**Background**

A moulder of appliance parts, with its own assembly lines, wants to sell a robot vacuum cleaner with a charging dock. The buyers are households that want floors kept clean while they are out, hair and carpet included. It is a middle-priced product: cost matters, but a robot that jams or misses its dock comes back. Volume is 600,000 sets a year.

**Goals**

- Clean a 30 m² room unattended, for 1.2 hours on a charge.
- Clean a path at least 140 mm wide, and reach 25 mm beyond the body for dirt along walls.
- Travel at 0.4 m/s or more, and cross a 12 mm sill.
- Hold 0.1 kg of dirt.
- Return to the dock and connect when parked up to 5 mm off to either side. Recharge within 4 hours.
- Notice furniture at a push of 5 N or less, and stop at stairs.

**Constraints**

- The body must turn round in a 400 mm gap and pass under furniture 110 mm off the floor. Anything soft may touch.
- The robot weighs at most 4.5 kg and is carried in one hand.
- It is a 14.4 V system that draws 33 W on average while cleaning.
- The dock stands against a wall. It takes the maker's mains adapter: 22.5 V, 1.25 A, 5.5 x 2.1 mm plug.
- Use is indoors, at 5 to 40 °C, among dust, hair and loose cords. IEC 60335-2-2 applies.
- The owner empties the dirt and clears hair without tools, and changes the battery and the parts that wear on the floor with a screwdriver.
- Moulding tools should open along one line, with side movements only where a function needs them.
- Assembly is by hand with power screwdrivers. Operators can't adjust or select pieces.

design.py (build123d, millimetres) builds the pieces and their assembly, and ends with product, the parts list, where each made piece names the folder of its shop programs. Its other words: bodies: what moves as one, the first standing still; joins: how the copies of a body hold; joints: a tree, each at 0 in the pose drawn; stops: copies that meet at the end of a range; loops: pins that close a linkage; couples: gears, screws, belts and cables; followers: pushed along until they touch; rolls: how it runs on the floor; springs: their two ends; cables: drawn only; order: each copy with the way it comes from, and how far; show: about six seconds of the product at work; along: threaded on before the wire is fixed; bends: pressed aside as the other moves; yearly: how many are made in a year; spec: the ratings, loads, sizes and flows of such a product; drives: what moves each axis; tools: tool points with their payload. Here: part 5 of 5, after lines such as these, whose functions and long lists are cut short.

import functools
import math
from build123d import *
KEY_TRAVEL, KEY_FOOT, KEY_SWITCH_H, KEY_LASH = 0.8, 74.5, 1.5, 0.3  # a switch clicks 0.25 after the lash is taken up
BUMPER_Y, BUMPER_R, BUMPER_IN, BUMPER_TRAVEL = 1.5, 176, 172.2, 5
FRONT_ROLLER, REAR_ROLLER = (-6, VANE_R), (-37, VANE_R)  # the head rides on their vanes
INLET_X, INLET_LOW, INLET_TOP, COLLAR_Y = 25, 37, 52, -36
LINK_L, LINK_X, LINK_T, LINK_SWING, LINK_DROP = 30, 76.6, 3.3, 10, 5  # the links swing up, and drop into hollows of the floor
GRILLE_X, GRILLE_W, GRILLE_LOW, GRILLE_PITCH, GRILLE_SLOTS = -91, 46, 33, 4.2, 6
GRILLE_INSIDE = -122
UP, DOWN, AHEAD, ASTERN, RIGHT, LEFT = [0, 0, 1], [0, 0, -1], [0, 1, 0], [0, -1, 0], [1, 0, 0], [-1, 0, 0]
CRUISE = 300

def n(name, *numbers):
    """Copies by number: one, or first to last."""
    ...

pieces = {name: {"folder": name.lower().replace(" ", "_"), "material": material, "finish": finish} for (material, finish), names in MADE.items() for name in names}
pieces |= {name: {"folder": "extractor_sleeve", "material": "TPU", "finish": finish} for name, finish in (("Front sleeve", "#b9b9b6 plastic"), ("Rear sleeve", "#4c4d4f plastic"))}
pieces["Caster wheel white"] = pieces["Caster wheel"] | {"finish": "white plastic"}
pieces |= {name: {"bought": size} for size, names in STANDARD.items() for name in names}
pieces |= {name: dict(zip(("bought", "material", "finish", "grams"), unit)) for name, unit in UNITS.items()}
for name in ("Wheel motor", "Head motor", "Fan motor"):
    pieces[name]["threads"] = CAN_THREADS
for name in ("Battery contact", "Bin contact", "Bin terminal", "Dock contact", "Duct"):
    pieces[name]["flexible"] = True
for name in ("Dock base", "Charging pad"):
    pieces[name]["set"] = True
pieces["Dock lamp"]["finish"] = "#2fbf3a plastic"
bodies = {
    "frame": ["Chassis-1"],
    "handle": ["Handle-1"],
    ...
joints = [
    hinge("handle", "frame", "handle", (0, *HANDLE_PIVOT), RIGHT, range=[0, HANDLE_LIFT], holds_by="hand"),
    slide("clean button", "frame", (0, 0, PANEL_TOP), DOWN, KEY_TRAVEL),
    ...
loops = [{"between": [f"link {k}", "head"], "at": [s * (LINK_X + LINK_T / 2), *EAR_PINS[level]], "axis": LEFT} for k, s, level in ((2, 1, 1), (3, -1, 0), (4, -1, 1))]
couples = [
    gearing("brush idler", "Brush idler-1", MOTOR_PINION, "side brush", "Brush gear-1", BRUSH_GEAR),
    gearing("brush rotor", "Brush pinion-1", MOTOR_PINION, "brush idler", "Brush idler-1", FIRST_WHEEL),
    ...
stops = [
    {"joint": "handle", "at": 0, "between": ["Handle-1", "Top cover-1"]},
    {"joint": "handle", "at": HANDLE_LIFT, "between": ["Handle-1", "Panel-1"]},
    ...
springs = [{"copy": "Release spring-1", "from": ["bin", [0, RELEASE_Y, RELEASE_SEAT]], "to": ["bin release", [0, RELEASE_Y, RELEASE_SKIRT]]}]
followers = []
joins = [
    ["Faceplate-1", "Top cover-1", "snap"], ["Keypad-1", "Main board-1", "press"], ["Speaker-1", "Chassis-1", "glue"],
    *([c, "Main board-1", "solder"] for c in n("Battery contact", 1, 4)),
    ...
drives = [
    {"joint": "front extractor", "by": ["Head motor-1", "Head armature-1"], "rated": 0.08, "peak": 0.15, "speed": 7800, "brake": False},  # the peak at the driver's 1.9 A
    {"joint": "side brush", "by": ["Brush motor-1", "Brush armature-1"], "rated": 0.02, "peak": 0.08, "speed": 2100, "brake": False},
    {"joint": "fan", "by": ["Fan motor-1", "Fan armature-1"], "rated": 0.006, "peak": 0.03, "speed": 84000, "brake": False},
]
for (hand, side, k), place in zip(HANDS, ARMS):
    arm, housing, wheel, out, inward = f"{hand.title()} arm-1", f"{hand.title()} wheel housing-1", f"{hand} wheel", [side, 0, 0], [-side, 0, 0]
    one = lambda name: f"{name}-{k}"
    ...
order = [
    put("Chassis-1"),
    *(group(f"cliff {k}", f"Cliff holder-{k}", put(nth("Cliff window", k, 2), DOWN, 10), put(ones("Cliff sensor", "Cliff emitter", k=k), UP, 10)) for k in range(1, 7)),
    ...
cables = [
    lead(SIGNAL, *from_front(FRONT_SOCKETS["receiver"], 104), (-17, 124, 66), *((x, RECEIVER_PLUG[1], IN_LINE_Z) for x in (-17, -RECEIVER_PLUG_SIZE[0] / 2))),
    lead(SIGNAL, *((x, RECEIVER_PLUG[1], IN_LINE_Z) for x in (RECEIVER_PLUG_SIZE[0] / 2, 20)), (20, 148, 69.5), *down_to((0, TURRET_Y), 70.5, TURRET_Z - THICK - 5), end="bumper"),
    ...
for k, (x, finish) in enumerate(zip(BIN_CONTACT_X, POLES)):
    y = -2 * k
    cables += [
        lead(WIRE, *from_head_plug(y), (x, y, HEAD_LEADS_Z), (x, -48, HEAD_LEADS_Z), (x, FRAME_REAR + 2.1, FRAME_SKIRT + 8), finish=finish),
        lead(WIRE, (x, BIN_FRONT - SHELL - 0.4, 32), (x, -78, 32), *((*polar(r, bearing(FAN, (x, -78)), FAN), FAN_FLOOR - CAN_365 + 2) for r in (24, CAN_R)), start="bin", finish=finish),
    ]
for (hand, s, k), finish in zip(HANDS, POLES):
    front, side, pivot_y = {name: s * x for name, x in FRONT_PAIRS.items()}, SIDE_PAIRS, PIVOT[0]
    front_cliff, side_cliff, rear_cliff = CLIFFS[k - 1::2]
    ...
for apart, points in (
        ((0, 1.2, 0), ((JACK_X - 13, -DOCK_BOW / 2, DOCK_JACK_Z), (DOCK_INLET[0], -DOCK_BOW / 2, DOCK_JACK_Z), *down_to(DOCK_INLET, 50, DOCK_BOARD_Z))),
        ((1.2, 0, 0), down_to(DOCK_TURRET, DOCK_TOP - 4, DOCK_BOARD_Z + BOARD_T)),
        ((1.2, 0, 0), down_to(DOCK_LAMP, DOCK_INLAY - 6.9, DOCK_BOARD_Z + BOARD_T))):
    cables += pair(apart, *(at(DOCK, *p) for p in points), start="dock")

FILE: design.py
product = {
    "name": "Roomba 800 series robot vacuum with charging dock",
    "yearly": 600000,
    "pieces": pieces, "bodies": bodies, "joins": joins, "joints": joints, "stops": stops, "loops": loops, "couples": couples, "followers": followers, "springs": springs, "drives": drives,
    "bends": [["Duct-1", "Roller housing-1"], ["Duct-1", "Bin flap-1"], ["Keypad-1", "Clean button-1"], *(["Keypad-1", c] for c in n("Small button", 1, 4)), *([f"Bin contact-{k}", f"Bin terminal-{k}"] for k in (1, 2))],
    "rolls": {"along": AHEAD, "wheels": [["right wheel", "Tyre-1"], ["left wheel", "Tyre-2"], ["caster wheel", "Caster wheel-1", "Caster wheel white-1"]]},
    "tools": [{"on": "Bin floor-1", "at": [30, -105, 25], "payload_kg": 0.1}],
    "cables": cables,
    "order": order,
    "show": [
        {"move": {"clean button": KEY_TRAVEL}, "seconds": 0.3},
        {"move": {"clean button": 0}, "seconds": 0.3},
        {"move": {"roll": -CRUISE, "dock": CRUISE, "front extractor": 1440, "side brush": 720, "fan": 2880}, "seconds": 2, "steady": True},
        {"move": {"roll": -CRUISE / 3, "dock": CRUISE / 3, "front extractor": 2880, "side brush": 1440, "fan": 5760, "head float": LINK_SWING}, "seconds": 2, "steady": True},
        {"move": {"bumper": BUMPER_TRAVEL, "head float": 0}, "seconds": 0.3},
        {"move": {"bumper": 0, "roll": 0, "dock": 0}, "seconds": 1.2},
    ],
    "spec": {
        "grams": 3800 + 170,
        "volts": 14.4, "watts": 33, "run_hours": 1.2,
        "flows": [{"of": "air", "in": [0, (FRONT_ROLLER[0] + REAR_ROLLER[0]) / 2, INLET_LOW - 6], "out": [GRILLE_X, GRILLE_INSIDE - 8, GRILLE_LOW + GRILLE_PITCH]}],
    },
}
